Households with hard floors, low carpet and pets want the floor vacuumed every day without handling dust. They need a small robot vacuum with a dock that charges it and empties it. The robot must find its way in the dark and under furniture, cross door sills, and wipe hard floors with a disposable sheet. The dock stands against a wall and may be emptied only every few weeks, without anyone touching the dirt.

The buyer moulds household-appliance parts on its own presses, with its own toolroom and a hand assembly line. It has no paint line, and its assemblers fit parts but do not adjust them.

| Need | Target or limit |
|---|---|
| Volume | 200,000 a year |
| Robot body | at most 275 mm across, 105 mm high |
| Dock | at most 290 wide, 235 deep, 360 mm high |
| Reach from the wall, robot parked | at most 450 mm |
| Mass, both together | at most 6 kg |
| Dirt held | robot 0.12 litre, dock 3.5 litres, at least |
| Suction made in the robot, sealed | at least 2,200 Pa |
| Cleaning on one charge | 2 h |
| Driving speed | at least 0.25 m/s |
| Door sills | 12 mm |
| Sideways error when docking | 5 mm either way |
| Push that must register as a collision | at most 5 N, anywhere on the front half |
| Hand leaning on the robot's top | 50 N |
| Mains | 120 V, polarised two-pin outlet without earth; 950 W rating for emptying |
| Safety | UL 1017 |

---

**What the brief asks of the two machines**

The robot works at tens of watts, the dock at 950 W for a few seconds. I budget 2.3 kg for the robot and 2.8 kg for the dock. Three loads govern: a 50 N hand on the robot's top, the dock motor's sealed suction of 27 kPa on whatever holds the dirt, and 120 N on the motor's cup from the motor and its squeezed mounts.

**Seeing in the dark**

A camera would allow a flat 73 mm deck, but it needs light. I choose a turning laser range finder, whose turret brings the height to 92 mm, inside 105. A small motor and a round belt, about 5:1, turn the head on one thin ball bearing. Spinning up 50 g at 20 mm radius to 35 rad/s in a second takes 0.0007 N m; the drive gives 0.003. Coils pass power and light passes data, so no slip ring wears.

**Packing the robot into 248 mm**

The roller lies between the wheels, the battery and caster ahead of it, the bin and fan behind. The corners of the wheel wells lie about 117 mm from the centre, so a 124 mm radius leaves little to spare. The bin's dirty side is about 70 x 45 x 49 mm less the lid's finger dish, or 0.145 litre.

**A dock that stands over the robot**

A 209 mm deep dock wholly behind the robot would reach 248 + 209 = 457 mm from the wall. I let the robot back 70 mm under an overhang 134 mm high, which brings the reach to 387 mm.

The dock's fan could blow dirt into a bag, but then hair and grit pass the impeller. I put a bag rated at 4 litres upstream, in an airtight chamber above the motor. The chamber must then bear the 27 kPa. At 3 mm its largest flat wall, 184 x 159 mm, would see 30 MPa with the inlet blocked; at 3.3 mm it sees about 0.4 x 0.027 x 159² / 3.3² = 25 MPa. ABS, which yields at about 40 MPa, bears that briefly, but the wall will bow by some millimetres; whether the lid's seal then holds must be tested.

**Wheels that follow the floor**

The belly is 9.5 mm up, so on a 12 mm sill fixed wheels would hang. Each wheel sits on a swinging gear case that drops 20 mm. A spring of 0.289 N/mm, stretched from 28 to 57 mm, pulls 8.4 N on a 29.5 mm lever, which gives 8.4 x 29.5 / 48 = 5.2 N at the wheel. That is just under the lighter wheel's load, so both arms rest on their upper stops and the ride height stays true for docking.

A 370 motor drives three spur stages, 51.6:1. The rated 0.12 N m gives 4 N at each 60 mm tyre. Rolling on carpet at 0.15 of 22.6 N takes 3.4 N from the pair, which leaves over half for the brushes. At the 0.3 N m peak the last teeth carry 0.3 / 0.0135 = 22 N, about 37 MPa at the root (3.3 mm face, module 0.6, form factor 0.3). The dished hub puts the tyre's middle 2 mm beyond the end of the sintered bush, so the axle hardly bends.

The arm is glass-filled nylon, because it is gearbox, motor mount and spring horn at once. The horn sees 8.4 x 15 / 18 = 7 MPa. Acetal and nylon gears alternate, so like does not run on like.

**Brushes, wiping and the air path**

The roller, with three rubber blades and three bristle strips, reaches 1 mm below floor level, so the tips bend. Its motor, geared 6.4:1, gives 0.022 N m, or 1.2 N at the tips, with 0.07 N m at peak. The frame floats by 3° on two trunnions, and a soft throat joins it to the bin. The side brush has a bought gear motor with 0.025 N m, or 0.4 N at the bristle tips. A clipped-on plate with hook tapes and a foam pad holds the wiping sheet.

A bought 18 W blower makes 2,500 Pa. When the robot is docked, the dock's suction opens a rubber flap in the bin's rear wall, and dirt leaves through a 36 x 14 mm port in the tail. The outlet behind that flap, 20 x 12 mm, is the narrowest place on the way to the bag.

**Meeting the dock**

A wedge on the dock enters a slot in the tail and centres it from 6 mm aside. The nozzle's foam then closes with 1.15 mm of squeeze. Two bronze leaves press the charging plates with about 1.25 N each (3 x 110,000 x 0.0373 x 4 / 34³).

**Feeling a collision**

The bumper slides 3 mm on two slotted tongues against two springs of 0.21 N/mm, pressed from 19 to 14 mm, and trips two microswitches. A glancing hit swivels it about the far tongue.

**How the pieces are made**

Shells, ducts and frames are moulded ABS with 0.6° draft on most walls. With no paint line, each colour is its own piece: the grey bumper strip, the tinted polycarbonate windows, the white shells. Dock shells, panel and motor cup are flame-retardant grades, because they surround mains parts. Roller core, blades and guard lip are extruded and cut to length. Tyres are moulded over their hubs. Flat seals and filters are die-cut foam, axles and hinge pins are headed from wire, and contacts are stamped.

Motors, fans, battery, power supply, sensors, bearings, pleated filter, dust bag and screws are bought. The dock's motor is double-insulated, since the outlet has no earth.

**Leads**

One main board serves the robot. Leads to the rear run under the deck and round the bin, clear of the dirty air. In the dock, the power supply and the control board stand in covered bays beside the exhaust. Leads to the robot's upper shell and to the bag chamber have a loop, so they are plugged in before those parts go on.

**Assembly and service**

Wheel drives, roller unit, caster and range finder are built aside. The first three go into the chassis, followed by ducts, fan and main board. The range finder hangs under the upper shell, which is screwed on from below; then come bumper, battery, brushes and bin. The dock rises from its base: nozzle, panel, boards, motor, riser, shells, chamber, bag, lid. Nothing is adjusted.

The user lifts off a magnetic top plate to take out the bin, and pulls off the roller guard and wiping plate by hand. Four screws open the battery bay.

**Check against the brief**

- Volume: to be tested on the presses; every made piece has a series process.
- Robot body: met, 248 mm across and 92 mm high.
- Dock: met, 261 x 209 x 338 mm.
- Reach from the wall: met, 387 mm to the bumper and 401 mm to the sweeping bristles.
- Mass: met on a budget of 5.1 kg, still to be weighed. The dock's parts add up to about 3.1 kg, 0.3 over its share, and the robot's to about 1.6, which leaves 0.4 kg for the cord and leads.
- Dirt held: met in the robot, 0.145 litre. Not yet shown in the dock, which needs 3.5 litres: the bag is rated at 4 litres, the room above the chamber's ribs is 184 x 158 x 150 mm, or 4.4 litres, and a bag that stays 4 to 8 mm clear of the walls takes 172 x 150 x 144 mm less 0.1 litre at its corners, or 3.6 litres. In a chamber 15 mm lower it would hold only about 3.2. A full bag must still be measured; if it falls short, the chamber must grow.
- Emptying: to be tested with pet hair; if it jams in the 20 x 12 mm outlet, outlet and flap must be larger. At a full bin a day the bag would last 3.6 / 0.145 = 25 days. Nothing in the model closes its mouth as it is lifted out, so it needs a shutter.
- Suction: met by the fan's rating, 2,500 Pa.
- Cleaning time: missed at full power. The pack holds 14.4 x 3.2 = 46 Wh and the rated loads add up to 31 W, and controller and sensors may take 3.3 x 0.6 = 2 W more, which gives 1.4 h. Two hours needs a mean of 23 W, so reduced suction. A second pack has no room. For the two-hour run the controller holds the fan to 18 - 10 = 8 W, which by the fan laws leaves about 1,450 Pa: does the buyer accept that? The run must still be timed.
- Speed: met, 95 rpm x 0.188 m = 0.30 m/s.
- Sills: to be tested. Ramps under the nose take edges up to the bumper's lower edge, 14 mm. Each tyre then needs up to 11.3 x 0.024 = 0.27 N m, just inside the peak; if it slips on the edge, it needs a deeper tread.
- Docking error: met, 6 mm.
- Collision: to be tested straight ahead, where the springs take 3.4 N at full travel and leave 1.6 N for two switches and friction. Missed on the flanks: a push square from the side trips nothing. Each flank needs a switch of its own that trips within 5 N and within the 2.6 mm gap between the bumper's end and the shell. Its seat in the narrow room beside the wheel housing, the rib that presses it and its lead must still be worked out.
- Hand on top: to be tested. The turret's posts see only a few MPa, but the load hangs on the 2 mm deck, whose stress and sag must first be worked out.
- Mains: met, with a polarised two-pin plug and a 950 W motor on 120 V; charging has its own switch, and the dock's controller pauses it meanwhile.
- UL 1017: to be tested.

Two points on the wheel springs stay open. The wheel springs suit the robot's parts as I add them up, about 1.6 kg without wiring; if it reaches its 2.3 kg budget, they should be stronger. They also leave only about 0.6 N, by estimate, to press the wiping sheet. Whether that cleans a hard floor isn't shown; if a trial says no, the springs must leave the sheet more weight.

**A numb flank and an open bag**

The model that follows still has the bumper that feels only the front, and a bag without a shutter. The flank switches alter moulds and, like the shutter, hold up release. The fan's limit alters no piece and waits for the buyer's answer.

design.py (build123d, millimetres) builds the pieces and their assembly, and ends with product, the parts list, where each made piece names the folder of its shop programs. Its other words: bodies: what moves as one, the first standing still; joins: how the copies of a body hold; joints: a tree, each at 0 in the pose drawn; stops: copies that meet at the end of a range; couples: gears, screws, belts and cables; rolls: how it runs on the floor; springs: their two ends; cables: drawn only; order: each copy with the way it comes from, and how far; show: about six seconds of the product at work; along: threaded on before the wire is fixed; beside: lies by the product; bends: pressed aside as the other moves; limbs: a latch, tab or flap that bends as part of its piece; yearly: how many are made in a year; spec: the ratings, loads, sizes and flows of such a product; drives: what moves each axis. Part 1 of 4:

FILE: design.py
"""Compact lidar robot vacuum, parked tail first at its auto-empty tower. The robot's centre is the origin and it faces -y."""
import functools
import math

from build123d import *


DRAFT = 0.6  # on every moulded wall
WALL = 2
LAND = 2.8  # of a bearing's seat, without draft
BOND = 0.1  # play of a bonded bearing: a moulded seat scatters too much for a press
PIN_SEAT = 1.98  # for a 2 mm dowel, which the cover shuts in
EAR = 3  # of a lug that carries load
THIN_FOAM, FOAM, NECK_FOAM = 2, 4, 6
THIN_GAP, GAP, NECK_GAP = 1.3, 2.85, 4  # the seals are squeezed by 29 to 35 %
PILOT, CLEAR, HEAD_ROOM, BOSS = 2.3, 3.3, 6.4, 5.8  # for tapping screws 2.9
SMALL_PILOT, SMALL_CLEAR = 1.75, 2.5  # for tapping screws 2.2

# Robot, outside
ROBOT_R, ROBOT_H = 124, 92
RIM_Z, DECK_Z, LEAN, RIM_ROUND = 12.3, 73, 3.3, 7
PLATE_R = 110.3
BUMPER_TRAVEL, BUMPER_SWAY, BUMPER_END, SHELL_END = 3, 2.6, 3.5, 12
STRIP_Z = (14, 22)
WINDOW_Z, WINDOW_H = 46, 9.5
FRONT_WINDOW, SIDE_WINDOW = (270, 0, 56), (180, 55, 34)  # the way it looks, offset, length
INSERT_ANGLES, INSERT_Z = (49, 131), 64
GRILLE_AT, GRILLE_Z, GRILLE_ROWS, GRILLE_COLUMNS, GRILLE_PITCH = 25, 41, 11, 11, 5.2
LIDAR = (0, -12.5)
TURRET_R, TURRET_SLOT, TURRET_POSTS = 34, (75.5, 82), (90, 210, 330)
POWER_BUTTON, HOME_BUTTON = ((0, -85), 18), ((0, -64), 12)  # place, hole

# Robot, inside
BELLY, FLOOR, NOSE_R, SHELL_WALL = 9.5, 12, 110, 2.4
CEILING, DECK_TOP = 68.5, 70.5
BOARD_Z, BOARD_T, BOARD_FRONT, BOARD_REAR = 52.5, 1.6, -109.3, -48
SHELL_POSTS = [(38, -93), (-38, -93), (84, 76), (-84, 76), (24, 106), (-24, 106)]
BOARD_POSTS = [(56, -56), (-56, -56)]
COVER_SCREWS = [(45.5, -59), (-45.5, -59), (33, -74), (-33, -74)]
MAGNETS = [(62, -34), (-62, -34), (0, 98)]
POWER_SWITCH = (-59, 18, 65)
BUTTON_PLAY, BUTTON_STROKE = 0.3, 0.25
BATTERY_Y, BATTERY, BATTERY_LEAD, BAY_TOP = -44.8, (72, 37, 37), (32.5, -42.5), 48
CASTER, CASTER_TRAIL, CASTER_D, CASTER_ROOF = (0, -82.5), 6, 15, 28
CASTER_GUIDE, CASTER_THRUST_D = 18, 6  # length of the stem's bearing, and the face on which the fork carries the chassis
CLIFF_SENSORS = [(0, -103.6), (83, -59), (-83, -59)]
SPEAKER = (60, -75)
TONGUE_X, TONGUE_Y, TONGUE_Z, TONGUE_W = 22, -102.5, 16, 14
SPRING_Y, BUMPER_SPRING_L = -94.5, 14
BUMPER_POST_R, BUMPER_POST_ANGLES = 116.8, (190, 221, 247, 293, 319, 350)
LEVER_TIP, LEVER_RISE, SWITCH_LEGS, SWITCH_HOLES = 10, 9.3, (-5.08, 0, 5.08), 6.5  # the microswitches
BUMPER_SWITCH_X, SWITCH_LEG_Y = (27, -17), BOARD_FRONT + 9.1
BUMPER_REST_X, SKID_X, SKID_Y = 116.5, 31, -27
NOSE_RAMPS = [(10, -117.5, 17), (TONGUE_X, -115.8, TONGUE_Z - 0.1)]  # x, tip, top
CONTACT_X, CONTACT_Y, CONTACT_TOP, TAIL_Y = 14, 114, 32, 121.6
GUIDE_W, GUIDE_Y, GUIDE_Z, GUIDE_PLAY = 14, (100, 117), (14, 26), 0.3  # the tower's wedge, which centres the tail from 6 mm aside
MOP_CLIPS = [(100, 56, -90), (-100, 56, 90), (0, 90, 0)]  # place, turn
MOP_CATCH, MOP_RAMP, MOP_PEGS, MOP_SOLE_Z = 21, 40, [(14, 100), (-14, 100)], 7
MOP_PAD, MOP_PAD_Y, MOP_TAPE, MOP_TAPE_Y = (150, 14, 8), 68, (130, 8, 1.5), (54, 82)

# Drive wheels
WHEEL_D, WHEEL_W, HUB_D = 60, 14, 53
ARM_X, PIVOT_Y, PIVOT_Z, ARM_DROP = 91, -35, 34, 25
FINE, COARSE = 0.5, 0.6  # modules
PINION_T, FIRST_T, SECOND_T = 12, 44, 45
FIRST_AT = FINE * (PINION_T + FIRST_T) / 2
SECOND_AT = FIRST_AT + COARSE * (PINION_T + SECOND_T) / 2
ARM_L = 2 * SECOND_AT - FIRST_AT
ARM_TILT = math.degrees(math.asin((PIVOT_Z - WHEEL_D / 2) / ARM_L))
AXLE_Y = PIVOT_Y + ARM_L * math.cos(math.radians(ARM_TILT))
CASE_T, CASE_H, GEAR_Z = 1.6, 10.4, (2.3, 6.3, 9.8)
ARM_SCREWS = [(-9.3, 0), (39.6, 15.2), (39.6, -15.2)]
MOTOR_D, MOTOR_L, MOTOR_HOLES, SLEEVE_D = 24.4, 30.8, [(0, 8.5), (0, -8.5)], 27.7
HORN_W, HORN_L, SPRING_X, SPRING_Z, SPRING_PEG_Y = 6, 32.5, 99.9, 63.5, 20
HORN_EYE, SPRING_PEG_T = 2, 3
HOOK_Y = (PIVOT_Y + HORN_EYE / 2, SPRING_PEG_Y + SPRING_PEG_T)  # the spring's hooks bear in the horn's eye and behind the peg
WELL, HOUSING_TOP = (74.3, 105.5, -50, 45), 52.5
HOUSING_SCREWS = [(68.5, -52.5), (83, 51.5), (112, 26)]
LIFT_SWITCH = (SPRING_X - LEVER_TIP, -14.4)  # the horn meets the lever after 19.5 of the arm's 25 degrees
LIFT_SCREW = (LIFT_SWITCH[0] - SWITCH_HOLES / 2, LIFT_SWITCH[1])

# Brushes
ROLLER_Z, ROLLER_R, CORE_D, CORE_X = 17.5, 18.5, 17, (-51, 52.5)  # the floor bends blades and bristles by 1 mm
CHAMBER_R, FRAME_R, FRAME_X, FRAME_BOTTOM, MOUTH_Y = 19.3, 21, (-66.5, 57), 7, 15.8
END_CAP_X, ROLLER_SHIFT = -59.75, 4  # with the guard off, the roller slides off its square and drops out
FRAME_PIVOT_Y, FRAME_ARM_X, FRAME_LIFT, LATCH_X, GUARD_RAMP = -36, 50, 3, 43.5, 50
STEP_T, STEP_PINION_T, DRIVE_T, DRIVE_MODULE = 60, 22, 28, 0.7
STEP_AT = FINE * (PINION_T + STEP_T) / 2
DRIVE_AT = STEP_AT + DRIVE_MODULE * (STEP_PINION_T + DRIVE_T) / 2
ROLLER_MOTOR_ANGLE = 58.6
CASE_EARS, CASE_SCREWS = [(22.4, 21.5), (22.4, -21.5)], [(-9.8, 0), (32, 13.6), (32, -13.6)]
SIDE_BRUSH, BRUSH_SEAT, BRUSH_R, BRUSH_ANGLE = (-68, -77), 16, 61, 64

# Air path
BIN, BIN_TOP, BIN_DRAFT = (-16, 70, 35, 84.5), 63.5, 1
BIN_Y, BIN_LID_Z, BIN_LUG, BIN_CATCH = (BIN[2] + BIN[3]) / 2, BIN_TOP + THIN_GAP, 2, 9
THROAT, THROAT_Y = (0, 36, 19.5, 31.5), 27
THROAT_WALL, THROAT_LIP = 1.2, (4.5, 0.65, 15)  # the lip's width, thickness and slope
PORT, PORT_Y = (40, 76, 16, 30), 94.5
PORT_NOTCH = (PORT[0] - 9.5, PORT[1] + 4.6)  # wide on the side that the nozzle passes before the wedge has centred the tail
PORT_Z, OUTLET_X, FAN_PORT_Y, SEAL_HOLE = 24, 51.5, 60, (24, 16)
FLAP, FLAP_ROOT, FLAP_OPEN = (22, 15.6), 2.5, 60
INLET_FLAP, INLET_X, INLET_FLAP_Z = (35.4, 17), (THROAT[0] + THROAT[1]) / 2, 26.5
BIN_MAGNET, BIN_GRIP = (56, 41), (32, 30, 8)
DUCT_SCREW, DUCT_PEG = (29, 92), (62, 90.5)
FILTER_X, FILTER_T, FILTER_EDGE, FILTER_GAP = BIN[0] + 6.8, 7, 3, 2.15
FILTER_Z = FLOOR + WALL + FILTER_GAP
FAN, FAN_Z, FAN_EARS = (-48, 72), 39, (75, 255)
FAN_ROOF = FAN_Z - GAP

# Lidar
LIDAR_Z, LIDAR_BOSS_R, LIDAR_BOSS_ANGLES = 55.5, 39, (90, 225, 315)
LIDAR_MOTOR_ANGLE, BELT_SPAN, BELT_Z, DRUM_R, PULLEY_R, BELT_D = 170, 40, 62.5, 20.25, 3.4, 1.5
ROTOR_Z, HEAD_R, LENS_Z, LENS_ANGLE = 66.8, 27.5, 79, 12

# Tower
TOWER_W, TOWER_Y, TOWER_CORNER, TOWER_H = 261, (54, 249), 46, 338
TOWER_TOP, SEAM_Z, OVERHANG_Z, BASE_Z = 325, 154, 134, (1, 4)
TOWER_DRAFT, TOWER_WALL = 0.5, 2.4
PANEL_Y, PANEL_R, PANEL_END, PANEL_CORNER = 131, 192, 122, 7
VENT_AT, VENT_ROWS, VENT_COLUMNS, VENT_PITCH = (175, 94.5), 19, 13, 5
BEACON_WINDOW = (-36, 36, 70, 112)
LIGHT_BAR = (86, 7, 59.5)  # length, width, y
LID_Z, LID_LIP = 325.8, 332

# Tower, inside
HINGE, HINGE_BORE, LID_OPEN, KNUCKLE_X, HEEL = (239, 331), 3, 95, (15, 24, 41, 50), (8.3, 4.27)
LINER_Z, LINER_PITCH, LID_MAGNET = (326, 328.4), 16, (88, 80)
CHAMBER, CHAMBER_Z, CHAMBER_WALL = (-116, 68, 70, 228), (161, LINER_Z[0] - GAP), 3.3  # the wall bears 27 kPa with the inlet blocked
RIM_W, TROUGH_Z, COLLAR_X, BAG_RIBS = 6, 320.5, -GAP, 12
CHAMBER_SCREWS = [(-100, 88), (52, 88), (-100, 210), (52, 210)]
LINER_SCREWS = [(104, 96), (-104, 96), (104, 208), (-104, 208)]
POD, POD_R, POD_EAR_R, POD_EAR_ANGLES, POD_Z = (0, 195), 48, 54, (35, 145, 235, 305), (20, 100)
NECK_TOP, POD_EAR, POD_RIBS, MOTOR_LEAD_X, GATE_PAD = CHAMBER_Z[0] - NECK_GAP, 3.5, (5, 12), 34, (0, 146)
FRONT_BOSSES, REAR_COLUMNS = [(70, 80), (-70, 80)], [(69, 223), (-69, 223)]
BASE_SCREWS = [(120.4, 132), (-120.4, 132), (120.4, 196), (-120.4, 196)]
PANEL_SCREWS, PANEL_SCREW_Y = [(88, 22), (-88, 22)], 120
RISER_Y, RISER_X, INLET_Z, BAG_EYE = 157, (58, 92), 285, (-21, -21)
RISER_D, RISER_FLANGE, ELBOW_DROP = 32, 38, 24
NOZZLE_SCREWS = [(31, 137), (58, 179)]
PANEL_BACK, LEAF_Z, PANEL_EYES = 140, 62, [(17, 87), (-17, 87), (0, 77)]  # two beacons and the receiver
SUPPLY_AT, SUPPLY_HOLES = (-87.5, 169), (44.5, 69.9)
DOCK_BOARD_AT, DOCK_BOARD, DOCK_BOARD_HOLES, DOCK_BOARD_Z = (97.3, 176), (33, 94), [(-12, 42.5), (12, -34), (-12, -4)], 12
BAY_Z, BAY_WALL, BAY_LEADS_Z = 46, 1.5, 43.5
BOARD_BAY = (78.7, 115.7, 127.1, 224.9, 186, [(127, 146), (190, 206), (208.5, 214.5)])  # fixed wall, far side, front, back, screw, notches for leads
SUPPLY_BAY = (59.2, 115.7, 128.5, 209.5, 156, [(136, 141), (201, 210)])  # the same, mirrored
LIGHT_BOARD_AT, LIGHT_BOARD_HOLES = (0, 69, 147), [(28, 1), (-28, 1)]
CORD_AT, WINDER_SCREWS, WINDER_DEPTH = (54, 22), [(22, 112), (-22, 112)], 15.8
MAINS_PLUG = (-50, 268, 7)
FEET = [(116, 94), (-116, 94), (100, 222), (-100, 222)]


def tan(degrees):
    return math.tan(math.radians(degrees))


def polar(r, degrees, about=(0, 0)):
    return about[0] + r * math.cos(math.radians(degrees)), about[1] + r * math.sin(math.radians(degrees))


def mirrored(points):
    return [(side * x, y) for side in (1, -1) for x, y in points]


def grid(about, across, along):
    return [(about[0] + i * across / 2, about[1] + j * along / 2) for i in (1, -1) for j in (1, -1)]


# Sketches


def poly(*corners):
    """A sketch through corners (x, y) or (x, y, corner radius)."""
    points = [c[:2] for c in corners]
    clockwise = sum(a[0] * b[1] - b[0] * a[1] for a, b in zip(points, points[1:] + points[:1])) < 0
    face = Face(Wire.make_polygon(points[::-1] if clockwise else points))
    for x, y, *radius in corners:
        if any(radius):
            face = face.fillet_2d(radius[0], [face.vertices().sort_by_distance((x, y, 0))[0]])
    return face


def rect(x0, x1, y0, y1, r=0):
    return poly((x0, y0, r), (x1, y0, r), (x1, y1, r), (x0, y1, r))


def patch(at, w, h, r=0):
    return rect(at[0] - w / 2, at[0] + w / 2, at[1] - h / 2, at[1] + h / 2, r)


def grown(bounds, by, r=0):
    return rect(bounds[0] - by, bounds[1] + by, bounds[2] - by, bounds[3] + by, r)


def disc(d, at=(0, 0)):
    return Face(Wire.make_circle(d / 2, Plane((*at, 0))))


def hull(*circles):
    """The outline that a belt takes round circles (x, y, r), given anticlockwise."""
    normals = [math.degrees(math.atan2(b[1] - a[1], b[0] - a[0]) - math.acos((a[2] - b[2]) / math.dist(a[:2], b[:2]))) for a, b in zip(circles, circles[1:] + circles[:1])]
    edges = []
    for k, (x, y, r) in enumerate(circles):
        start, after = normals[k - 1], circles[(k + 1) % len(circles)]
        sweep = (normals[k] - start) % 360
        edges.append(Edge.make_three_point_arc(*(polar(r, start + sweep * t, (x, y)) for t in (0, 0.5, 1))))
        edges.append(Edge.make_line(polar(r, normals[k], (x, y)), polar(after[2], normals[k], after[:2])))
    return Face(Wire(edges))


def slot(at, length, width):
    return hull((at[0] - (length - width) / 2, at[1], width / 2), (at[0] + (length - width) / 2, at[1], width / 2))


def wedge(r, a0, a1, about=(0, 0)):
    return poly(about, *(polar(r, a0 + (a1 - a0) * t, about) for t in (0, 0.5, 1)))


def involute(module, teeth, shift):
    """A spur gear of 20 degrees with 0.06 of backlash a wheel; one tooth lies on +x."""
    pitch, pressure = module * teeth / 2, math.radians(20)
    base, tip, root = pitch * math.cos(pressure), pitch + module * (0.95 + shift), pitch - module * (1.25 - shift)
    thick = module * (math.pi / 2 + 2 * shift * math.tan(pressure)) - 0.06

    def half(r):
        roll = math.acos(min(base / r, 1))
        return math.degrees(thick / (2 * pitch) + math.tan(pressure) - pressure - math.tan(roll) + roll)

    radii, edges = (root, (root + tip) / 2, tip), []
    for k in range(teeth):
        a = 360 * k / teeth
        edges += [
            Edge.make_three_point_arc(*(polar(r, a - half(r)) for r in radii)),
            Edge.make_line(polar(tip, a - half(tip)), polar(tip, a + half(tip))),
            Edge.make_three_point_arc(*(polar(r, a + half(r)) for r in radii[::-1])),
            Edge.make_line(polar(root, a + half(root)), polar(root, a + 360 / teeth - half(root))),
        ]
    return Face(Wire(edges))


# Features


def prism(sketch, z0, z1, draft=DRAFT, on=Plane.XY):
    """The sketch extruded from z0 to z1, narrowing by the draft as it goes."""
    solid = Solid.extrude(Pos(0, 0, z0) * sketch, (0, 0, z1 - z0))
    if draft:
        sides = [f for f in solid.faces() if abs(f.normal_at().Z) < 0.5]
        solid = solid.draft(sides, Plane((0, 0, z0), z_dir=(0, 0, z1 - z0)), draft)
    return on.location * solid


def along_x(sketch, x0, x1, draft=0):
    return prism(sketch, x0, x1, draft, Plane.YZ)


def along_y(sketch, y0, y1, draft=0):
    return prism(sketch, -y0, -y1, draft, Plane.XZ)


def outward(sketch, bearing, r0, r1, draft=0, about=(0, 0)):
    """A sketch (across, z) extruded away from the centre on a bearing."""
    return Pos(*about) * Rot(0, 0, bearing) * along_x(sketch, r0, r1, draft)


def block(x0, x1, y0, y1, z0, z1):
    return Solid.make_box(x1 - x0, y1 - y0, z1 - z0, Plane((x0, y0, z0)))


def turned(*profile, at=(0, 0)):
    """A profile of (r, z) or (r, z, corner radius) revolved about z."""
    return Pos(*at) * Solid.revolve(Plane.XZ * poly(*profile), 360, Axis.Z)


def bosses(points, d, z0, z1, draft=DRAFT):
    """Round bosses from z0, d across at their tip z1."""
    return [turned((0, z0), (d / 2 + abs(z1 - z0) * tan(draft), z0), (d / 2, z1), (0, z1), at=p) for p in points]


def pins(points, d, z0, z1):
    return bosses(points, d, z0, z1, 0)


def pilots(points, mouth, floor, d=PILOT):
    """Cored holes for tapping screws, d across at the mouth."""
    return bosses(points, d - 2 * abs(mouth - floor) * tan(DRAFT), mouth, floor)


def seat(d, mouth, floor, at=(0, 0), draft=2.5):
    """A bearing's seat: a straight land at the floor, draft beyond it and a lead-in at the mouth."""
    way = math.copysign(1, mouth - floor)
    land, lead = floor + LAND * way, mouth - 0.3 * way
    r = d / 2 + abs(lead - land) * tan(draft)
    return turned((0, floor), (d / 2, floor), (d / 2, land), (r, lead), (r + 0.3, mouth), (0, mouth), at=at)


def pad(*solids):
    add(list(solids))


def cut(*solids):
    add(list(solids), mode=Mode.SUBTRACT)


def keep(solid):
    add(solid, mode=Mode.INTERSECT)


def both(*solids):
    return [*solids, *(s.mirror(Plane.YZ) for s in solids)]


def latch(z0, catch, width, ramp=0):
    """A snap arm that rises from z0 with its inner face on y = 0; its barb reaches 0.75 toward -y over a ledge at the height catch. With a ramp under the barb, a pull lets it go."""
    tip = catch + 0.75 * tan(ramp)
    return along_x(poly((0.15, z0), (1.65, z0), (1.15, tip + 2.5), (0.3, tip + 2.5), (-0.75, tip + 0.5), (-0.75, tip), (0, catch)), -width / 2, width / 2) & prism(patch((0, 0), width, 6), z0, tip + 3)


def latch_window(z0, catch, width, ramp=0):
    """The way of the blade that forms the barb's underside."""
    return prism(rect(-width / 2 - 0.5, width / 2 + 0.5, -2, 0.22), z0 - 3, catch + 0.75 * tan(ramp), 0.7)


def bent_strip(path, radius, t, width):
    """A strip along x, bent through the corners (y, z) of its middle line."""
    sides = [[], []]
    for k, p in enumerate(Vector(c) for c in path):
        ways = [(Vector(b) - Vector(a)).normalized() for a, b in zip(path[max(k - 1, 0):k + 1], path[max(k - 1, 0) + 1:k + 2])]
        normal = Vector(-(ways[0] + ways[-1]).Y, (ways[0] + ways[-1]).X) / (1 + ways[0].dot(ways[-1]))
        turn = ways[0].cross(ways[-1]).Z
        for side, sign in zip(sides, (1, -1)):
            corner = p + normal * (sign * t / 2)
            side.append((corner.X, corner.Y, 0 if abs(turn) < 1e-6 else radius + t * (turn * sign < 0)))
    return along_x(poly(*sides[0], *sides[1][::-1]), -width / 2, width / 2)


# Robot: body

BUMPER_POSTS = [polar(BUMPER_POST_R, a) for a in BUMPER_POST_ANGLES]
LIDAR_BOSSES = [polar(LIDAR_BOSS_R, a, LIDAR) for a in LIDAR_BOSS_ANGLES]
FAN_POSTS = [polar(33, a, FAN) for a in FAN_EARS]
BRUSH_SCREWS = [polar(8.5, a, SIDE_BRUSH) for a in (135, 315)]
FRAME_SCREWS = mirrored([(44, FRAME_PIVOT_Y + 4.4)])
TONGUE_POSTS = mirrored([(TONGUE_X, TONGUE_Y + BUMPER_TRAVEL)])
CONTACT_POSTS = mirrored([(CONTACT_X, CONTACT_Y)])


def rim_r(z):
    return ROBOT_R - (z - STRIP_Z[0]) * tan(LEAN)


def drum(inset=0, bottom=RIM_Z, narrower=0):
    """The robot's leaning wall and rounded shoulder as a solid, inset from its skin."""
    top, less = DECK_Z - inset, inset + narrower
    return turned((0, bottom), (rim_r(bottom) - less, bottom), (rim_r(top) - less, top, RIM_ROUND - inset), (0, top))


def columns(points, top, d=HEAD_ROOM, seat=2.5, under=BELLY):
    """Hollow posts and the wells that core them from below, up to a seat under the top."""
    return bosses(points, d + 2.6, under + 1, top), bosses(points, d, under - 1, top - seat)


def at_mop_clips(feature):
    return [Pos(x, y) * Rot(0, 0, turn) * feature for x, y, turn in MOP_CLIPS]


def nose_ramps(sloped=False):
    """Ribs that lift the nose onto a threshold; the outer two also bear the bumper's tongues."""
    ribs = []
    for x, tip, top in NOSE_RAMPS:
        rib = prism(rect(x - 1, x + 1, tip, -105.5), BELLY, top)
        ribs.append(rib & along_x(poly((tip - 0.5, top - 1.4), (tip + 8, BELLY), (-100, BELLY), (-100, top), (tip - 0.5, top)), 0, 30) if sloped else rib)
    return both(*ribs)


def make_chassis():
    """Carries every module: wheel wells, battery bay, caster socket, bin well and posts"""
    x0, x1, y0, y1 = WELL
    with BuildPart() as chassis:
        pad(*pins([(0, 0)], 2 * NOSE_R, BELLY, FLOOR), pins([(0, 0)], 2 * ROBOT_R - 2, BELLY, FLOOR)[0] & block(-130, 130, SHELL_END, 130, 0, 20))
        pad(*both(prism(grown(WELL, WALL, 5), BELLY, FLOOR, 0)), block(-24, 24, 110, TAIL_Y, BELLY, FLOOR))
        # front wall, open for the bumper's tongues and the side brush
        front = bosses([(0, 0)], 2 * NOSE_R - 1.2, FLOOR, 42)[0] - bosses([(0, 0)], 2 * NOSE_R - 5, 42, FLOOR)[0]
        pad(*(front & prism(rect(a, b, -120, -66), FLOOR, 43) for a, b in ((-14, 14), (30, 80), (-50, -30))))
        pad(*nose_ramps(True))
        # wheel wells with the saddles of the arms
        pad(*both(prism(grown(WELL, WALL, 5), FLOOR, PIVOT_Z)))
        cut(*both(prism(rect(*WELL, 3), PIVOT_Z, FLOOR)))
        pad(*both(prism(rect(ARM_X - 2.2, ARM_X - 0.2, y0 - 1, -27), FLOOR, 26)))
        pad(*bosses(mirrored(HOUSING_SCREWS), BOSS, FLOOR, PIVOT_Z))
        pad(*both(prism(poly((69.6, -52.3), (70.4, -53.2), (75, -50.2), (74.2, -49.3)), FLOOR, 22), prism(rect(82.3, 83.7, 46, 50), FLOOR, 30), prism(rect(106.5, 110, 25.3, 26.7), FLOOR, 30)))
        cut(*both(along_x(disc(SLEEVE_D + 0.5, (PIVOT_Y, PIVOT_Z)), x0 - 3, x0 + 1), along_x(disc(29, (PIVOT_Y, PIVOT_Z)), ARM_X - 3, ARM_X), along_x(disc(6.3, (PIVOT_Y, PIVOT_Z)), x1 - 1, x1 + 3)))
        cut(*both(prism(poly((x0 + 0.3, -26), (ARM_X - 0.1, -26), (ARM_X - 0.1, -38), (x1 - 0.3, -38), (x1 - 0.3, y1 - 0.3, 3), (x0 + 0.3, y1 - 0.3, 3)), BELLY - 1, FLOOR + 0.01, 0)))
        # battery bay, caster socket and the seat of the side brush motor, all open below
        bay = patch((0, BATTERY_Y), BATTERY[0] + 1.8, BATTERY[1] + 1.4, 2)
        pad(prism(patch((0, BATTERY_Y), BATTERY[0] + 5.8, BATTERY[1] + 5.4, 4), BELLY, BAY_TOP + WALL))
        pad(*bosses([CASTER], 33, FLOOR, CASTER_ROOF + WALL), *bosses([CASTER], 8, CASTER_ROOF, STEM_GROOVE[0] - 0.1), *bosses([SIDE_BRUSH], 29, BELLY, BRUSH_SEAT))
        pad(prism(rect(-7.5, 7.5, -68.5, -65), FLOOR, CASTER_ROOF + WALL))
        pad(*bosses(COVER_SCREWS, 12.6, FLOOR, 14.6), *bosses(COVER_SCREWS, BOSS, 14, 23))
        # posts
        posts = [columns(SHELL_POSTS, BOARD_Z), columns(BOARD_POSTS, BOARD_Z - 9, 4.4, 2), columns(FAN_POSTS, 26, 4.4, 2)]
        pad(*(p for solid, _ in posts for p in solid))
        pad(*bosses(BOARD_POSTS, BOSS, 42, BOARD_Z), *bosses(FAN_POSTS, BOSS, 25, FAN_ROOF - WALL), *bosses([DUCT_SCREW], BOSS, FLOOR, PORT_Z - 1), *pins([DUCT_PEG], 3, FLOOR, FLOOR + 2.2))
        pad(prism(rect(-8, 8, -59, -57.5), 49, BOARD_Z), prism(rect(-5, 5, -94, -92), CASTER_ROOF + 1, BOARD_Z))  # under the buttons
        # bumper guides and spring troughs
        pad(*bosses(TONGUE_POSTS, 6.8, FLOOR, TONGUE_Z - 0.1), *bosses(TONGUE_POSTS, 5, TONGUE_Z - 1, TONGUE_Z + 2.2, 0))
        end = SPRING_Y + BUMPER_SPRING_L
        pad(*both(prism(rect(TONGUE_X - 4.8, TONGUE_X + 4.8, SPRING_Y + 3.4, end + 1.8), FLOOR, 20)))
        cut(*both(prism(rect(TONGUE_X - 3.3, TONGUE_X + 3.3, SPRING_Y, end + 0.05), 20, FLOOR)))
        pad(*both(block(107, BUMPER_REST_X + 1, -9, SHELL_END, BELLY, FLOOR), prism(rect(BUMPER_REST_X - 1, BUMPER_REST_X + 1, -9, 2), FLOOR, TONGUE_Z - 0.2)))
        # saddles and stops of the roller frame
        pad(*both(prism(rect(40, FRAME_ARM_X - 1.5, FRAME_PIVOT_Y - 4, FRAME_PIVOT_Y + 7.6, 1), FLOOR, ROLLER_Z + 2.1)))
        cut(*both(along_x(hull((FRAME_PIVOT_Y, ROLLER_Z, 2.15), (FRAME_PIVOT_Y, ROLLER_Z + 5, 2.25)), 41.2, FRAME_ARM_X)))
        tail_stop = ROLLER_Z - 12 * math.sin(math.radians(FRAME_LIFT)) - 3 * math.cos(math.radians(FRAME_LIFT))
        pad(*both(block(FRAME_ARM_X - 1, FRAME_ARM_X + 4, -29, -27.5, FLOOR, ROLLER_Z - 3), block(FRAME_ARM_X - 2, FRAME_ARM_X + 4, FRAME_PIVOT_Y - 13, FRAME_PIVOT_Y - 11, FLOOR, tail_stop)))
        cut(prism(poly((FRAME_X[0] - 2, -26.3), (-39.2, -26.3), (-39.2, -23.2), (39.2, -23.2), (39.2, -26.3), (71.5, -26.3), (71.5, 30), (FRAME_X[0] - 2, 30)), BELLY - 1, FLOOR + 1, 0))
        # sensor pockets, speaker ring, bin well, rim, ribs, tail wall, mop plate catches
        pad(*(prism(patch(p, 17.4, 9.4, 1), FLOOR, 20) for p in CLIFF_SENSORS), *pins([SPEAKER], 23, FLOOR, FLOOR + 3))
        cut(*(prism(patch(p, 14.4, 6.4), 20, FLOOR) for p in CLIFF_SENSORS), *(prism(patch(p, 11.4, 4.2, 1), BELLY - 1, FLOOR + 1, 0) for p in CLIFF_SENSORS))
        cut(*pins([SPEAKER], 20.2, FLOOR, FLOOR + 4), *pins([SPEAKER], 17, FLOOR - 0.8, FLOOR + 1), *pins([SPEAKER] + [polar(5.5, 45 * k, SPEAKER) for k in range(8)], 2.6, BELLY - 1, FLOOR))
        snug = rect(BIN[0] - 0.5, BIN[1] + 0.05, BIN[2] - 0.05, BIN[3] + 0.5, 3.1)  # on the two sides against which the seals push the bin
        well = prism(grown(BIN, 2.5, 5.5), FLOOR, 60) - prism(snug, BIN_TOP, FLOOR, BIN_DRAFT)
        gaps = [prism(rect(*gap), 63, FLOOR - 1) for gap in ((-5.5, 41.5, 25, 40), (-22, -12, 39.5, 81), (29.5, 70, 80, 90), (65, 76, 25, 52))]
        pad(well.cut(*gaps, prism(rect(65, 76, 50, BIN_Y + 6.5), 63, 51)))
        rim = (bosses([(0, 0)], 242, FLOOR, 17)[0] - bosses([(0, 0)], 238.2, 17, FLOOR)[0])
        pad(*(rim & prism(wedge(170, *arc), FLOOR, 18) for arc in ((9, 46), (103, 171))))
        ribs = [(-14, 27, 94.2, 95.8), (71.5, 101, 64.2, 65.8), (71.5, 81, 75.2, 76.8), (-97, -76, 68.2, 69.8)]
        pad(*(prism(rect(*rib), FLOOR, 22) for rib in ribs))
        jaw = GUIDE_W / 2 + GUIDE_PLAY  # the tail wall is open for the tower's wedge
        pad(*both(prism(poly((jaw, 86), (jaw + 2, 86), (jaw + 2, TAIL_Y - 2.2), (24, TAIL_Y - 2.2), (24, TAIL_Y), (jaw + 1.2, TAIL_Y), (jaw, TAIL_Y - 2.4)), FLOOR, CONTACT_TOP - 0.8)))
        pad(*both(prism(rect(jaw + 1, 21, 104.2, 105.8), FLOOR, 22)), *bosses(CONTACT_POSTS, BOSS, FLOOR, CONTACT_TOP))
        cut(prism(rect(PORT_NOTCH[0] + 2, PORT_NOTCH[1], PORT_Y, 130), BELLY - 1, FLOOR + 1, 0))  # room under the tower's nozzle
        pad(*at_mop_clips(prism(rect(-4.6, 4.6, -2, 0.1), FLOOR, MOP_CATCH)))
        cut(*at_mop_clips(block(-4, 4, 0.1, 2.7, BELLY - 1, FLOOR)), *pins(MOP_PEGS, 5.2, BELLY - 1, FLOOR + 1))
        cut(*pins([((BIN[0] + BIN[1]) / 2, BIN_Y)], 8, FLOOR - 0.6, FLOOR + 1))  # clears the bin's gate mark
        # rooms that open below, and holes
        cut(prism(bay, BELLY, BAY_TOP), *bosses([CASTER], 29, BELLY - 1, CASTER_ROOF), *bosses([SIDE_BRUSH], 25, BELLY - 1, BRUSH_SEAT - WALL))
        cut(*bosses(COVER_SCREWS, 9.2, BELLY - 1, 12.6), *(w for _, wells in posts for w in wells))
        cut(*pins(SHELL_POSTS, CLEAR, BOARD_Z - 3, BOARD_Z + 1), *pilots(COVER_SCREWS, 12.6, 21.5), *pilots(mirrored(HOUSING_SCREWS), PIVOT_Z, 20))
        cut(*pilots(BOARD_POSTS, BOARD_Z, 43), *pilots(FAN_POSTS, FAN_ROOF - WALL, 25.5), *pilots(CONTACT_POSTS, CONTACT_TOP, 18))
        cut(*pilots([DUCT_SCREW], PORT_Z - 1, FLOOR), *pilots(TONGUE_POSTS + FRAME_SCREWS, ROLLER_Z + 2.1, BELLY + 1.3))
        cut(*bosses([CASTER], 4.15, STEM_GROOVE[0] - 0.1, CASTER_ROOF), *pins([SIDE_BRUSH], 7.2, 13, 17), *pins(BRUSH_SCREWS, CLEAR, 13, 17), prism(patch(BATTERY_LEAD, 7, 14, 2), 47, 51, 0))
    return chassis.part


def make_bottom_cover():
    """Closes the battery bay; its bevel and skids lead a threshold's edge under the roller guard"""
    outline = poly((53, -24.6, 3), (53, -64, 5), (28, -88, 5), (11, -100.2, 4), (-11, -100.2, 4), (-28, -88, 5), (-53, -64, 5), (-53, -24.6, 3))
    low = FRAME_BOTTOM - WALL
    with BuildPart() as cover:
        pad(prism(outline, BELLY, BELLY - 0.5, 0), prism(outline, BELLY - 0.5, BELLY - WALL, 50))
        skid = along_x(poly((-62, BELLY - WALL), (SKID_Y - 2, low), (-20, low), (-20, BELLY), (-62, BELLY)), 0, 40)
        pad(*pins(COVER_SCREWS, 8.8, BELLY, 12.6), *both(skid & prism(rect(SKID_X - 1.2, SKID_X + 1.2, -63, SKID_Y + 2), BELLY, low)))
        cut(*pins([CASTER], 29.4, 7, 11), *pins(COVER_SCREWS, 6.2, 7, 10.8), *pins(COVER_SCREWS, CLEAR, 10, 13))
        cut(*both(block(38, 60, -27.5, -20, 7, 11)), prism(patch((0, BATTERY_Y), 48, 24, 2), 7, BELLY - WALL + 0.3, 0))  # and the label's recess
    return cover.part


def mop_latches(feature):
    return at_mop_clips(Pos(0, 0.05) * feature(BELLY, MOP_CATCH, 7, MOP_RAMP))


def mop_pad_outline(grow=0):
    return patch((0, MOP_PAD_Y), MOP_PAD[0] + 2 * grow, MOP_PAD[1] + 2 * grow, 3 + grow)


def make_mop_plate():
    """Clips under the tail and pulls off by its rim. Two hook tapes hold the disposable sheet over the pad; the sheet is not fitted"""
    with BuildPart() as plate:
        pad(turned((0, MOP_SOLE_Z), (120, MOP_SOLE_Z), (121.5, BELLY), (0, BELLY)))
        keep(prism(poly((-130, 22), (-108, 22, 3), (-108, 48, 3), (108, 48, 3), (108, 22, 3), (130, 22), (130, 130), (-130, 130)), 0, 20, 0))
        cut(prism(mop_pad_outline(0.2), MOP_SOLE_Z, MOP_PAD[2], 3), *mop_latches(latch_window))
        pad(*mop_latches(latch), *(turned((1.2, BELLY), (2.5, BELLY), (2.5, FLOOR - 0.3), (2.1, FLOOR + 0.2), (1.3, FLOOR + 0.2), at=p) for p in MOP_PEGS))
    return plate.part


def make_mop_pad():
    """Soft foam that reaches the floor; a sheet of 0.5 mm squeezes it and is pressed down by the weight that the wheel springs leave"""
    with BuildPart() as foam:
        pad(prism(mop_pad_outline(), 0, MOP_PAD[2], 0))
    return foam.part


@functools.cache
def shell_room():
    """The room under the upper shell."""
    with BuildPart() as room:
        pad(drum(SHELL_WALL, 5) & prism(rect(-140, 140, SHELL_END + WALL, 140), 5, 80))
        cut(block(-140, 140, -140, 140, CEILING, 80) & pins([(0, 0)], 2 * PLATE_R + 5.2, 0, 90)[0])
        pad(drum(5.2, 5, BUMPER_SWAY - 1.2) & block(-140, 140, -140, 140, 0, CEILING))
    return room.part


def shell_notches():
    """Openings at the tail for the charging plates and the dust port, and in the lap for the bumper's shelves"""
    shelves = both(prism(rect(110, 122, -5, 3.4), 5, TONGUE_Z + WALL + 0.2))
    return [prism(rect(-24.7, 24.7, 116, 128), 5, CONTACT_TOP + 1.6), prism(rect(*PORT_NOTCH, 86, 128), 5, 37.5), *shelves]


def grille(side, under=0):
    """The staggered exhaust holes of one flank. They run along x, the way of their slide"""
    holes = []
    for row in range(GRILLE_ROWS):
        count, z = GRILLE_COLUMNS - (row + 1) % 2, GRILLE_Z + (row - GRILLE_ROWS // 2) * 4.4
        for k in range(count):
            edge = row in (0, GRILLE_ROWS - 1) or (row % 2 and k in (0, count - 1))
            x, y = polar(rim_r(z), GRILLE_AT + math.degrees((k - (count - 1) / 2) * GRILLE_PITCH / rim_r(z)))
            holes.append(along_x(disc((1.5 if edge else 2) - under, (y, z)), side * (x - 4.5), side * (ROBOT_R + 1)))
    return holes


def insert_seat():
    return prism(wedge(190, *INSERT_ANGLES), 80, INSERT_Z) - pins([(0, 0)], 2 * PLATE_R + 5.2, 0, DECK_TOP)[0]


def make_upper_shell(under=0):
    """under is what the toolmaker takes off the pins of the grilles."""
    with BuildPart() as shell:
        pad(drum() & prism(rect(-140, 140, SHELL_END - 0.5, 140), RIM_Z, 80))
        fillet([e for e in shell.edges() if e.center().Y < SHELL_END + 1 and e.center().Z > RIM_Z + 1], 1.5)
        pad(drum(3.2, RIM_Z, BUMPER_SWAY - 1.2) & prism(rect(-140, 140, -3, 140), RIM_Z, 80), *pins([(0, 0)], 2 * PLATE_R - 3.6, CEILING, DECK_TOP))  # the lap behind the bumper's ends, and the deck
        cut(shell_room(), *shell_notches())
        cut(*pins([(0, 0)], 2 * PLATE_R + 1, DECK_TOP, 80), insert_seat())
        cut(*grille(1, under), *grille(-1, under))
        pad(*pins([LIDAR], 2 * TURRET_R + 3.6, DECK_TOP, DECK_Z - 0.3))
        # under the deck: bosses, bin collar, magnet cups and the switch well
        pad(*bosses(SHELL_POSTS[:2], BOSS + 0.6, CEILING, BOARD_Z + BOARD_T), *bosses(SHELL_POSTS[2:], BOSS + 0.6, CEILING, BOARD_Z), *bosses(LIDAR_BOSSES, BOSS, CEILING, LIDAR_Z + 3.8))
        pad(*((post & drum(1)) - pins([(0, 0)], 2 * PLATE_R + 2, 0, 80)[0] for post in pins(SHELL_POSTS[2:4], BOSS + 1.2, CEILING, DECK_Z)))
        pad(prism(grown(BIN, 2.6, 5), CEILING, 66, 0), prism(rect(BIN[0] - 6.3, BIN[1] + 6.3, BIN_Y - 8.1, BIN_Y + 8.1, 2.7), CEILING, 66, 0), *pins(MAGNETS, 13, CEILING, 65.8), *pins(MAGNETS, 9.4, 65.8, 63))
        pad(prism(patch(POWER_SWITCH, 23, 18, 3), CEILING, POWER_SWITCH[2] - 1.6))
        cut(prism(grown(BIN, 0.9, 3.4), 72, 65), prism(rect(BIN[0] - 4.6, BIN[1] + 4.6, BIN_Y - 6.4, BIN_Y + 6.4, 1), 72, 65), *pins(MAGNETS, 9.6, 67.5, 72), *pins(MAGNETS, 6.1, 64.5, 68))
        cut(prism(patch(POWER_SWITCH, 19, 14, 1), 72, POWER_SWITCH[2]), prism(patch(POWER_SWITCH, 13.2, 8.6), 60, 66, 0))
        cut(*pins([LIDAR], 2 * TURRET_R + 0.2, 60, 80), *(pins([at], d + 0.2, 60, 80)[0] for at, d in (POWER_BUTTON, HOME_BUTTON)))
        cut(*pilots(SHELL_POSTS, BOARD_Z, 67), *pilots(LIDAR_BOSSES, LIDAR_Z + 3.8, 68))
    return shell.part


def insert_rooms():
    return [drum(WALL, 60) - pins([(0, 0)], 2 * PLATE_R + 5.2, 0, 90)[0], *pins([(0, 0)], 2 * PLATE_R + 5.6, 0, DECK_TOP), *pins([(0, 0)], 2 * PLATE_R + 1, 0, DECK_Z)]


def make_rear_insert():
    """The dark rim piece that the docking receivers look through."""
    with BuildPart() as insert:
        pad(drum(0, INSERT_Z))
        cut(*insert_rooms())
        keep(prism(wedge(190, INSERT_ANGLES[0] + 0.15, INSERT_ANGLES[1] - 0.15), INSERT_Z, 80))
    return insert.part


def make_top_plate():
    with BuildPart() as plate:
        pad(turned((0, DECK_TOP), (PLATE_R, DECK_TOP), (PLATE_R - 0.1, DECK_Z, 0.9), (0, DECK_Z)), *bosses(MAGNETS, 8.9, DECK_Z - 1, 67.7))
        cut(*pins(MAGNETS, 6.1, 67, 70.7), *pins([LIDAR], 2 * TURRET_R + 4.6, 60, 80), *(pins([at], d + 0.2, 60, 80)[0] for at, d in (POWER_BUTTON, HOME_BUTTON)))
    return plate.part


def button(hole):
    """A lamp shines through it. It stands on its switch, with play under the deck so that no tolerance holds the switch down."""
    r, flange = hole / 2 - 0.2, CEILING - BUTTON_PLAY
    with BuildPart() as key:
        pad(turned((0, DECK_Z), (r - 0.05, DECK_Z, 0.5), (r, flange), (r + 1.4, flange), (r + 1.4, flange - 1.2), (r - 1.3, flange - 1.2), (r - 1.4, DECK_Z - 1.5), (0, DECK_Z - 1.5)))
        pad(*bosses([(0, 0)], 2.6, DECK_Z - 1, BOARD_Z + BOARD_T + 5))
    return key.part


def make_power_button():
    return button(POWER_BUTTON[1])


def make_home_button():
    return button(HOME_BUTTON[1])


def turret_notches():
    """Gaps between the cap's legs, for the belt and the roller motor"""
    angles = (*LIDAR_BOSS_ANGLES, LIDAR_BOSS_ANGLES[0] + 360)
    return [prism(poly(polar(20, a + 14), polar(60, a + 14), polar(70, (a + b) / 2), polar(60, b - 14), polar(20, b - 14)), 50, 66) for a, b in zip(angles, angles[1:])]


def turret_slots():
    low, high = TURRET_SLOT
    front, side, rear = ((TURRET_R - 1) * math.sin(math.radians(a)) for a in (54, 24, 6))

    def slit(a, b, bearing):
        ends = [Face(Wire(Edge.make_ellipse(1.9, (high - low) / 2, Plane((u, (low + high) / 2, 0))))) for u in (a + 1.9, b - 1.9)]
        return outward(rect(a + 1.9, b - 1.9, low, high).fuse(*ends).clean().face(), bearing, 13, 45)

    return [slit(-front, front, 270), *both(slit(-side, front, 0), slit(rear, front, 90))]


def turret_room():
    return turned((0, 50), (TURRET_R - 2.4, 50), (TURRET_R - 2.9, 89.4, 2.6), (18, ROBOT_H - WALL), (0, ROBOT_H - WALL))


def make_turret_cap():
    foot, r = LIDAR_Z + 1.8, TURRET_R
    ears = [polar(LIDAR_BOSS_R, a) for a in LIDAR_BOSS_ANGLES]
    with BuildPart() as cap:
        pad(turned((0, foot), (r - 0.7, foot), (r - 1, TURRET_SLOT[1] + 0.6), (r, 84.4, 1.5), (r - 0.1, 91.3, 4.6), (18, ROBOT_H, 30), (0, ROBOT_H)))
        pad(*(prism(hull((*polar(29, a), 5), (*p, 3.8)), foot, foot + WALL, 0) for a, p in zip(LIDAR_BOSS_ANGLES, ears)))
        cut(turret_room(), *turret_notches(), *pins(ears, CLEAR, 50, 62))
        for opening in turret_slots():
            cut(opening)
        pad(*(Rot(0, 0, a) * prism(rect(r - 4.6, r - 2, -0.9, 0.9), 90, 68) for a in TURRET_POSTS))
    return cap.part


def window_cut(window, grow=0):
    bearing, offset, length = window
    return outward(slot((offset, WINDOW_Z), length + 2 * grow, WINDOW_H + 2 * grow), bearing, 127, 127 - 16 - 0.42 * offset)


def bumper_room():
    return drum(WALL, 5)

def make_bumper():
    with BuildPart() as bumper:
        pad(drum(0, STRIP_Z[0] + 0.6))
        cut(bumper_room(), *pins([(0, BUMPER_SWAY - BUMPER_TRAVEL - 0.4)], 2 * (PLATE_R + BUMPER_SWAY + 0.2), 60, 80))
        keep(prism(rect(-140, 140, -140, BUMPER_END + 0.3), STRIP_Z[0], 80))
        cut(strip_outline(0.15))
        # screw posts and the ribs that trip the switches
        inside = [*bosses(BUMPER_POSTS, 4, DECK_Z - 1.5, TONGUE_Z + WALL, 0.5), *(Rot(0, 0, a) * prism(rect(BUMPER_POST_R, 123, -1.05, 1.05), DECK_Z - 1.5, STRIP_Z[1] + 1, 0.5) for a in BUMPER_POST_ANGLES)]
        inside += [prism(rect(x - LEVER_TIP - 1.1, x - LEVER_TIP + 1.1, -122, BOARD_FRONT + 4.7 - LEVER_RISE), DECK_Z - 1.5, BOARD_Z + 2.2) for x in BUMPER_SWITCH_X]
        pad(*(s & drum(1, 5) for s in inside))
        cut(*pilots(BUMPER_POSTS, TONGUE_Z + WALL, TONGUE_Z + 12, SMALL_PILOT))
        for window in (FRONT_WINDOW, SIDE_WINDOW):
            cut(window_cut(window), window_cut(window, 0.9) - drum(0.6, 5))
    return bumper.part


def strip_outline(grow=0):
    """The band that the grey strip fills, with its rounded ends."""
    return along_x(poly((-140, 5), (0.5 + grow, 5), (grow, STRIP_Z[1] + grow, 3.5), (-140, STRIP_Z[1] + grow)), -140, 140)


def make_bumper_strip():
    low, high = STRIP_Z
    with BuildPart() as strip:
        pad(turned((121.5, low), (122, low), (ROBOT_R - 0.1, low + 1.3, 1), (ROBOT_R, TONGUE_Z + WALL), (rim_r(high) + 0.2, high), (121.6, high), (121.4, TONGUE_Z + WALL)))
        keep(strip_outline())
        # ears for the bumper's screws, shelves that slide between chassis and shell, and slotted, ribbed tongues that end in spring plates
        pad(*both(prism(poly((122, -10), (122, 0), (BUMPER_REST_X - 2.5, 0, 1), (BUMPER_REST_X - 2.5, -8, 1)), TONGUE_Z, TONGUE_Z + WALL, 0)))
        pad(*(prism(hull((*p, 3), (*polar(119.6, a), 3.6)), TONGUE_Z, TONGUE_Z + WALL, 0) for p, a in zip(BUMPER_POSTS, BUMPER_POST_ANGLES)))
        pad(*both(prism(poly((TONGUE_X + 6, -111), (TONGUE_X + 6, -119.2), polar(122.8, BUMPER_POST_ANGLES[3]), polar(BUMPER_POST_R - 2.5, BUMPER_POST_ANGLES[3])), TONGUE_Z, TONGUE_Z + WALL, 0)))  # webs from the tongues to the nearest ears
        edges = [TONGUE_X + side * (TONGUE_W / 2 - 0.8) for side in (1, -1)]
        web = along_x(poly((-125, TONGUE_Z), (SPRING_Y, TONGUE_Z), (SPRING_Y, TONGUE_Z + 3), (TONGUE_Y - 4, high - 0.2), (-125, high - 0.2)), 0, 40)
        tongue = [block(edges[1] - 0.8, edges[0] + 0.8, -125, SPRING_Y, TONGUE_Z, TONGUE_Z + WALL), *(prism(rect(x - 0.8, x + 0.8, -125, SPRING_Y), TONGUE_Z + WALL, high) & web for x in edges)]
        pad(*both(*(s & pins([(0, 0)], 2 * ROBOT_R - 3.2, 0, 30)[0] for s in tongue), prism(rect(TONGUE_X - 3, TONGUE_X + 3, SPRING_Y - 1.3, SPRING_Y), TONGUE_Z, FLOOR + 1)))
        cut(*both(prism(hull((TONGUE_X, TONGUE_Y + 0.15, 2.65), (TONGUE_X, TONGUE_Y + BUMPER_TRAVEL - 0.15, 2.65)), 10, 20, 0)), *pins(BUMPER_POSTS, SMALL_CLEAR, 10, 20))
    return strip.part


def pane(window):
    """An infrared window: a plug in the bumper's slot and a flange behind it."""
    with BuildPart() as glass:
        pad((window_cut(window, -0.08) & drum(0.8, 5)) - drum(WALL, 5), (window_cut(window, 1.6) & drum(WALL, 5)) - drum(WALL + 1, 5))
    return glass.part


def make_front_window():
    return pane(FRONT_WINDOW)


def make_side_window():
    return pane(SIDE_WINDOW)


CONTACT_T, CONTACT_W, CONTACT_BEND = 0.4, 10, 0.5
CONTACT_PATH = [(CONTACT_Y - 5, CONTACT_TOP + CONTACT_T / 2), (TAIL_Y + CONTACT_T / 2, CONTACT_TOP + CONTACT_T / 2), (TAIL_Y + CONTACT_T / 2, 17)]


def make_charging_plate():
    """On the tail"""
    with BuildPart() as plate:
        pad(bent_strip(CONTACT_PATH, CONTACT_BEND, CONTACT_T, CONTACT_W))
        cut(*pins([(0, CONTACT_Y)], CLEAR, 30, 34))
    return plate.part


def make_main_board():
    with BuildPart() as board:
        pad(prism(poly(*MAIN_BOARD_OUTLINE), 0, BOARD_T, 0))
        cut(*pins(BOARD_POSTS + SHELL_POSTS[:2], 3.2, -1, 3), *pins([(x + leg, SWITCH_LEG_Y) for x in BUMPER_SWITCH_X for leg in SWITCH_LEGS], 1.2, -1, 3))
    return board.part


MAIN_BOARD_OUTLINE = [(-64, BOARD_REAR), (-64, -61), (-55, -61), (-50, -66), (-50, -95), (-34, BOARD_FRONT), (34, BOARD_FRONT), (50, -95), (70, -81), (70, BOARD_REAR)]
PLUGS = {
    "right wheel": (-43.5, -53), "fan": (-29, -54.4), "lidar": (-13.5, -53), "shell": (-14, -81.5), "battery": (9.5, -54.4), "charge": (22.5, -54.4), "roller": (32.5, -54.4), "left wheel": (44.5, -53),
    "switch": (-45.5, -60.5), "wall": (-44, -68), "side brush": (-44.5, -75.5), "right cliff": (-44, -83), "nose cliff": (0, -96.5), "left cliff": (55, -85), "speaker": (46, -85),
}


def make_battery_pad():
    """Keeps the pack from rattling"""
    with BuildPart() as foam:
        pad(prism(patch((0, 0), 16, 12, 2), 0, THIN_FOAM, 0))
    return foam.part


# Robot: wheel modules. An arm's x runs from its pivot to the axle and its z points outward

ARM_PINS = [(FIRST_AT, 0), (SECOND_AT, 0)]
BUSH_Z = (-5.9, 0.1)  # its end, and the seat of its flange, which the axle gear shuts in


def arm_outline(inset=0):
    return case_outline(14.4 - inset, SECOND_AT, 16.6 - inset, ARM_L, 16.6 - inset)


def case_outline(r0, x1, r1, x2, r2):
    """Round three shafts in line, at 0, x1 and x2."""
    return hull((0, 0, r0), (x1, 0, r1), (x2, 0, r2), (x1, 0, r1))


def wheel_arm(side):
    """The gear case that swings: motor sleeve, axle boss, gear room and spring horn."""
    axle = [(ARM_L, 0)]
    with BuildPart() as arm:
        pad(prism(arm_outline(), CASE_H, 0, 1), *bosses(ARM_SCREWS[1:], 4.6, CASE_H, 0))
        pad(*bosses([(0, 0)], SLEEVE_D, 0, -19.5, 1), *bosses(axle, 12, 0, BUSH_Z[0]), *pins(axle, 15.6, 0, -1.5), *pins(ARM_PINS, 5, 0, -0.8))
        horn = poly((12, -HORN_W / 2), (HORN_L, -HORN_W / 2, 2.5), (HORN_L, HORN_W / 2, 2.5), (12, HORN_W / 2)) - disc(HORN_EYE, (SPRING_Z - PIVOT_Z, 0))
        pad(Rot(0, 0, side * (90 + ARM_TILT)) * prism(horn.face(), CASE_H - 3, CASE_H, 0))
        cut(prism(arm_outline(CASE_T), CASE_H, CASE_T), *bosses([(0, 0)], MOTOR_D + 0.2, -20, 0))
        pad(*bosses(ARM_SCREWS, 4.4, CASE_T - 0.5, CASE_H), *pins(ARM_PINS, 5, 1, 2.1))
        cut(*pilots(ARM_SCREWS, CASE_H, 2, SMALL_PILOT), *pins(ARM_PINS, PIN_SEAT, 0, 3), seat(7.92, BUSH_Z[1], BUSH_Z[0], axle[0], DRAFT), *pins(axle, 12.3, BUSH_Z[1], 3))
        cut(*pins([(0, 0)], 6.3, -1, 3), *pins(MOTOR_HOLES, 2.3, -1, 3))
    return arm.part


def make_left_arm():
    return wheel_arm(1)


def make_right_arm():
    return wheel_arm(-1)


def make_arm_cover():
    """Holds the far ends of the gear pins, one in a slot, and carries the outer trunnion."""
    top = CASE_H + CASE_T
    with BuildPart() as cover:
        pad(prism(arm_outline(), CASE_H, top, 0), *pins(ARM_SCREWS[1:], 4.8, CASE_H, top))
        pad(*pins(ARM_PINS, 5, CASE_H - 0.4, top + 1), *pins([(ARM_L, 0)], 7, CASE_H - 0.4, top))
        pad(*pins([(0, 0)], 9, top, top + 2.1), *pins([(0, 0)], 6, top + 2.1, top + 4.6))
        cut(prism(slot(ARM_PINS[0], 2.5, 2.04), 9, top + 0.2, 0), *pins(ARM_PINS[1:], 2.04, 9, top + 0.2))
        cut(*pins([(ARM_L, 0)], 4.2, 9, 13), *pins(ARM_SCREWS, SMALL_CLEAR, 9, 13), *pins([(0, 0)], 3.4, 9, top + 3))
    return cover.part


def make_motor_pinion():
    with BuildPart() as gear:
        pad(prism(involute(FINE, PINION_T, 0.3), 0, 4, 0))
        cut(*pins([(0, 0)], 1.95, -1, 5))
    return gear.part


def web_recess(r0, r1, z0, z1):
    return turned((r0, z0), (r1, z0), (r1, z1), (r0, z1))


def make_first_gear():
    low, mid, high = GEAR_Z
    with BuildPart() as gear:
        pad(prism(involute(FINE, FIRST_T, -0.3), low, mid - 0.7, 0), prism(involute(COARSE, PINION_T, 0.3), mid - 0.7, high, 0))
        cut(web_recess(2.8, 8.6, low, low + 1.3), *pins([(0, 0)], 2.1, 0, 11))
    return gear.part


def make_second_gear():
    low, mid, high = GEAR_Z
    with BuildPart() as gear:
        pad(prism(involute(COARSE, PINION_T, 0.3), low, mid, 0), prism(involute(COARSE, SECOND_T, -0.3), mid, high, 0))
        cut(web_recess(2.8, 10.8, high - 1.5, high), *pins([(0, 0)], 2.1, 0, 11))
    return gear.part


def make_axle_gear():
    low, mid, _ = GEAR_Z
    with BuildPart() as gear:
        pad(prism(involute(COARSE, SECOND_T, -0.3), low, mid - 0.7, 0))
        cut(web_recess(4.6, 10.8, mid - 2.1, mid), *pins([(0, 0)], 4.32, 0, 11))
    return gear.part


AXLE = [(0, -14.8), (1.6, -14.8), (1.8, -14.4), (1.8, -8.3), (1.985, -8), (1.985, 2.1), (2.2, 2.4), (2.2, 5.5), (1.985, 5.8), (1.985, 11.6), (1.7, 12), (0, 12)]
AXLE_KNURLS = [(AXLE[k][1], AXLE[k + 1][1]) for k in (2, 6)]


def make_wheel_axle():
    """Knurled for the hub and for the gear."""
    with BuildPart() as axle:
        pad(turned(*AXLE))
    return axle.part


def make_wheel_hub():
    """A dish whose rim overlaps the arm's bearing boss against hair."""
    r, back = HUB_D / 2, -1 - WHEEL_W
    with BuildPart() as hub:
        pad(turned((0, back), (r - 0.1, back), (r + 0.1, -1), (r - 1.8, -1), (r - 2, back + WALL), (4, back + WALL), (3.9, BUSH_Z[0] - 0.3), (0, BUSH_Z[0] - 0.3)))
        pad(*(Rot(0, 0, 60 * k) * block(3, r - 1, -0.6, 0.6, back + 1, back + 5) for k in range(6)))
        cut(*pins([(0, 0)], 3.55, back - 1, 0), *pins([(0, 0)], 4.2, AXLE_KNURLS[0][1], 0))
    return hub.part


def make_tyre():
    r, back = WHEEL_D / 2, -1 - WHEEL_W
    with BuildPart() as tyre:
        pad(turned((HUB_D / 2 - 0.1, back), (r - 0.15, back, 0.8), (r, back + WHEEL_W / 2), (r - 0.15, -1, 0.8), (HUB_D / 2 + 0.1, -1)))
        groove = rect(r - 1.3, r + 1, -1.3, 1.3)
        cut(*(Rot(0, 0, 18 * k + 4.5) * prism(groove, back - 0.5, back + 6.6, 1.5) for k in range(20)), *(Rot(0, 0, 18 * k - 4.5) * prism(groove, -0.5, back + 7.4, 1.5) for k in range(20)))
    return tyre.part


def housing_body(wall):
    """The well's cap, wall outside its room: low over the arm and domed over the wheel."""
    low = HOUSING_TOP - WALL + wall * WALL / 1.8
    side = rect(-60, 60, PIVOT_Z, low) + (disc(WHEEL_D + 4 + 2 * wall, (AXLE_Y, WHEEL_D / 2)) & rect(-60, 60, low - 1, 70))
    return (prism(grown(WELL, wall, 3 + wall), PIVOT_Z, 66) & along_x(side.face(), 60, 120)) - prism(rect(ARM_X + 0.4 + wall, 130, -70, 70), 66, low)


def housing_rooms():
    """The well, the trunnions' saddles, and the way of the blade under the spring peg's nose."""
    x0, x1 = WELL[:2]
    blade = prism(rect(SPRING_X - 2.5, SPRING_X + 2.5, SPRING_PEG_Y + 2.85, SPRING_PEG_Y + 5.6), 49, SPRING_Z + 1.3, 0.7)
    return [housing_body(0), along_x(disc(SLEEVE_D + 0.5, (PIVOT_Y, PIVOT_Z)), x0 - 4, x0 + 1), along_x(disc(6.3, (PIVOT_Y, PIVOT_Z)), x1 - 1, x1 + 4), blade]


def make_left_housing():
    """Caps the wheel well and traps the arm's trunnions. A rib over the axle stops the arm above, the end of the horn's slot below."""
    dropped = PIVOT_Y + (HOUSING_TOP - PIVOT_Z) * tan(ARM_DROP) + HORN_W / 2 / math.cos(math.radians(ARM_DROP))
    y, z = SPRING_PEG_Y, SPRING_Z
    with BuildPart() as housing:
        pad(housing_body(1.8))
        pad(*(prism(hull((*p, 3.6), (*q, 3.6)), PIVOT_Z, PIVOT_Z + EAR, 0) for p, q in zip(HOUSING_SCREWS, [(77, -48.2), (83, 44), (104, 26)])))
        cut(*housing_rooms(), *pins(HOUSING_SCREWS, CLEAR, 30, 40))
        peg = along_x(poly((y - 6, HOUSING_TOP), (HOOK_Y[1] - 0.1, HOUSING_TOP), (HOOK_Y[1], z + 1.3), (y + 4.3, z + 1.3), (y + 4.3, z + 3), (y + 0.1, z + 3), (y, z - 3.3)), 90, 110)
        pad(peg & prism(rect(SPRING_X - 2, SPRING_X + 2, 0, 30), HOUSING_TOP, z + 3))
        arm = along_x(Pos(PIVOT_Y, PIVOT_Z) * Rot(0, 0, -ARM_TILT) * arm_outline(), 80, 110)
        pad(prism(rect(ARM_X + 0.4, WELL[1] + 0.5, AXLE_Y + 0.2, AXLE_Y + 2.6), HOUSING_TOP - 1, 46) - arm)
        pad(*bosses([(LIFT_SCREW[0] + SWITCH_HOLES, LIFT_SCREW[1])], 1.8, HOUSING_TOP, HOUSING_TOP + 3), *bosses([LIFT_SCREW], 4, HOUSING_TOP - 1, 47.1))
        cut(*pilots([LIFT_SCREW], HOUSING_TOP, 47.8, 1.5), block(SPRING_X - 2.2, SPRING_X + 2.2, PIVOT_Y - HORN_W / 2 - 0.4, dropped, 49, 55))
    return housing.part
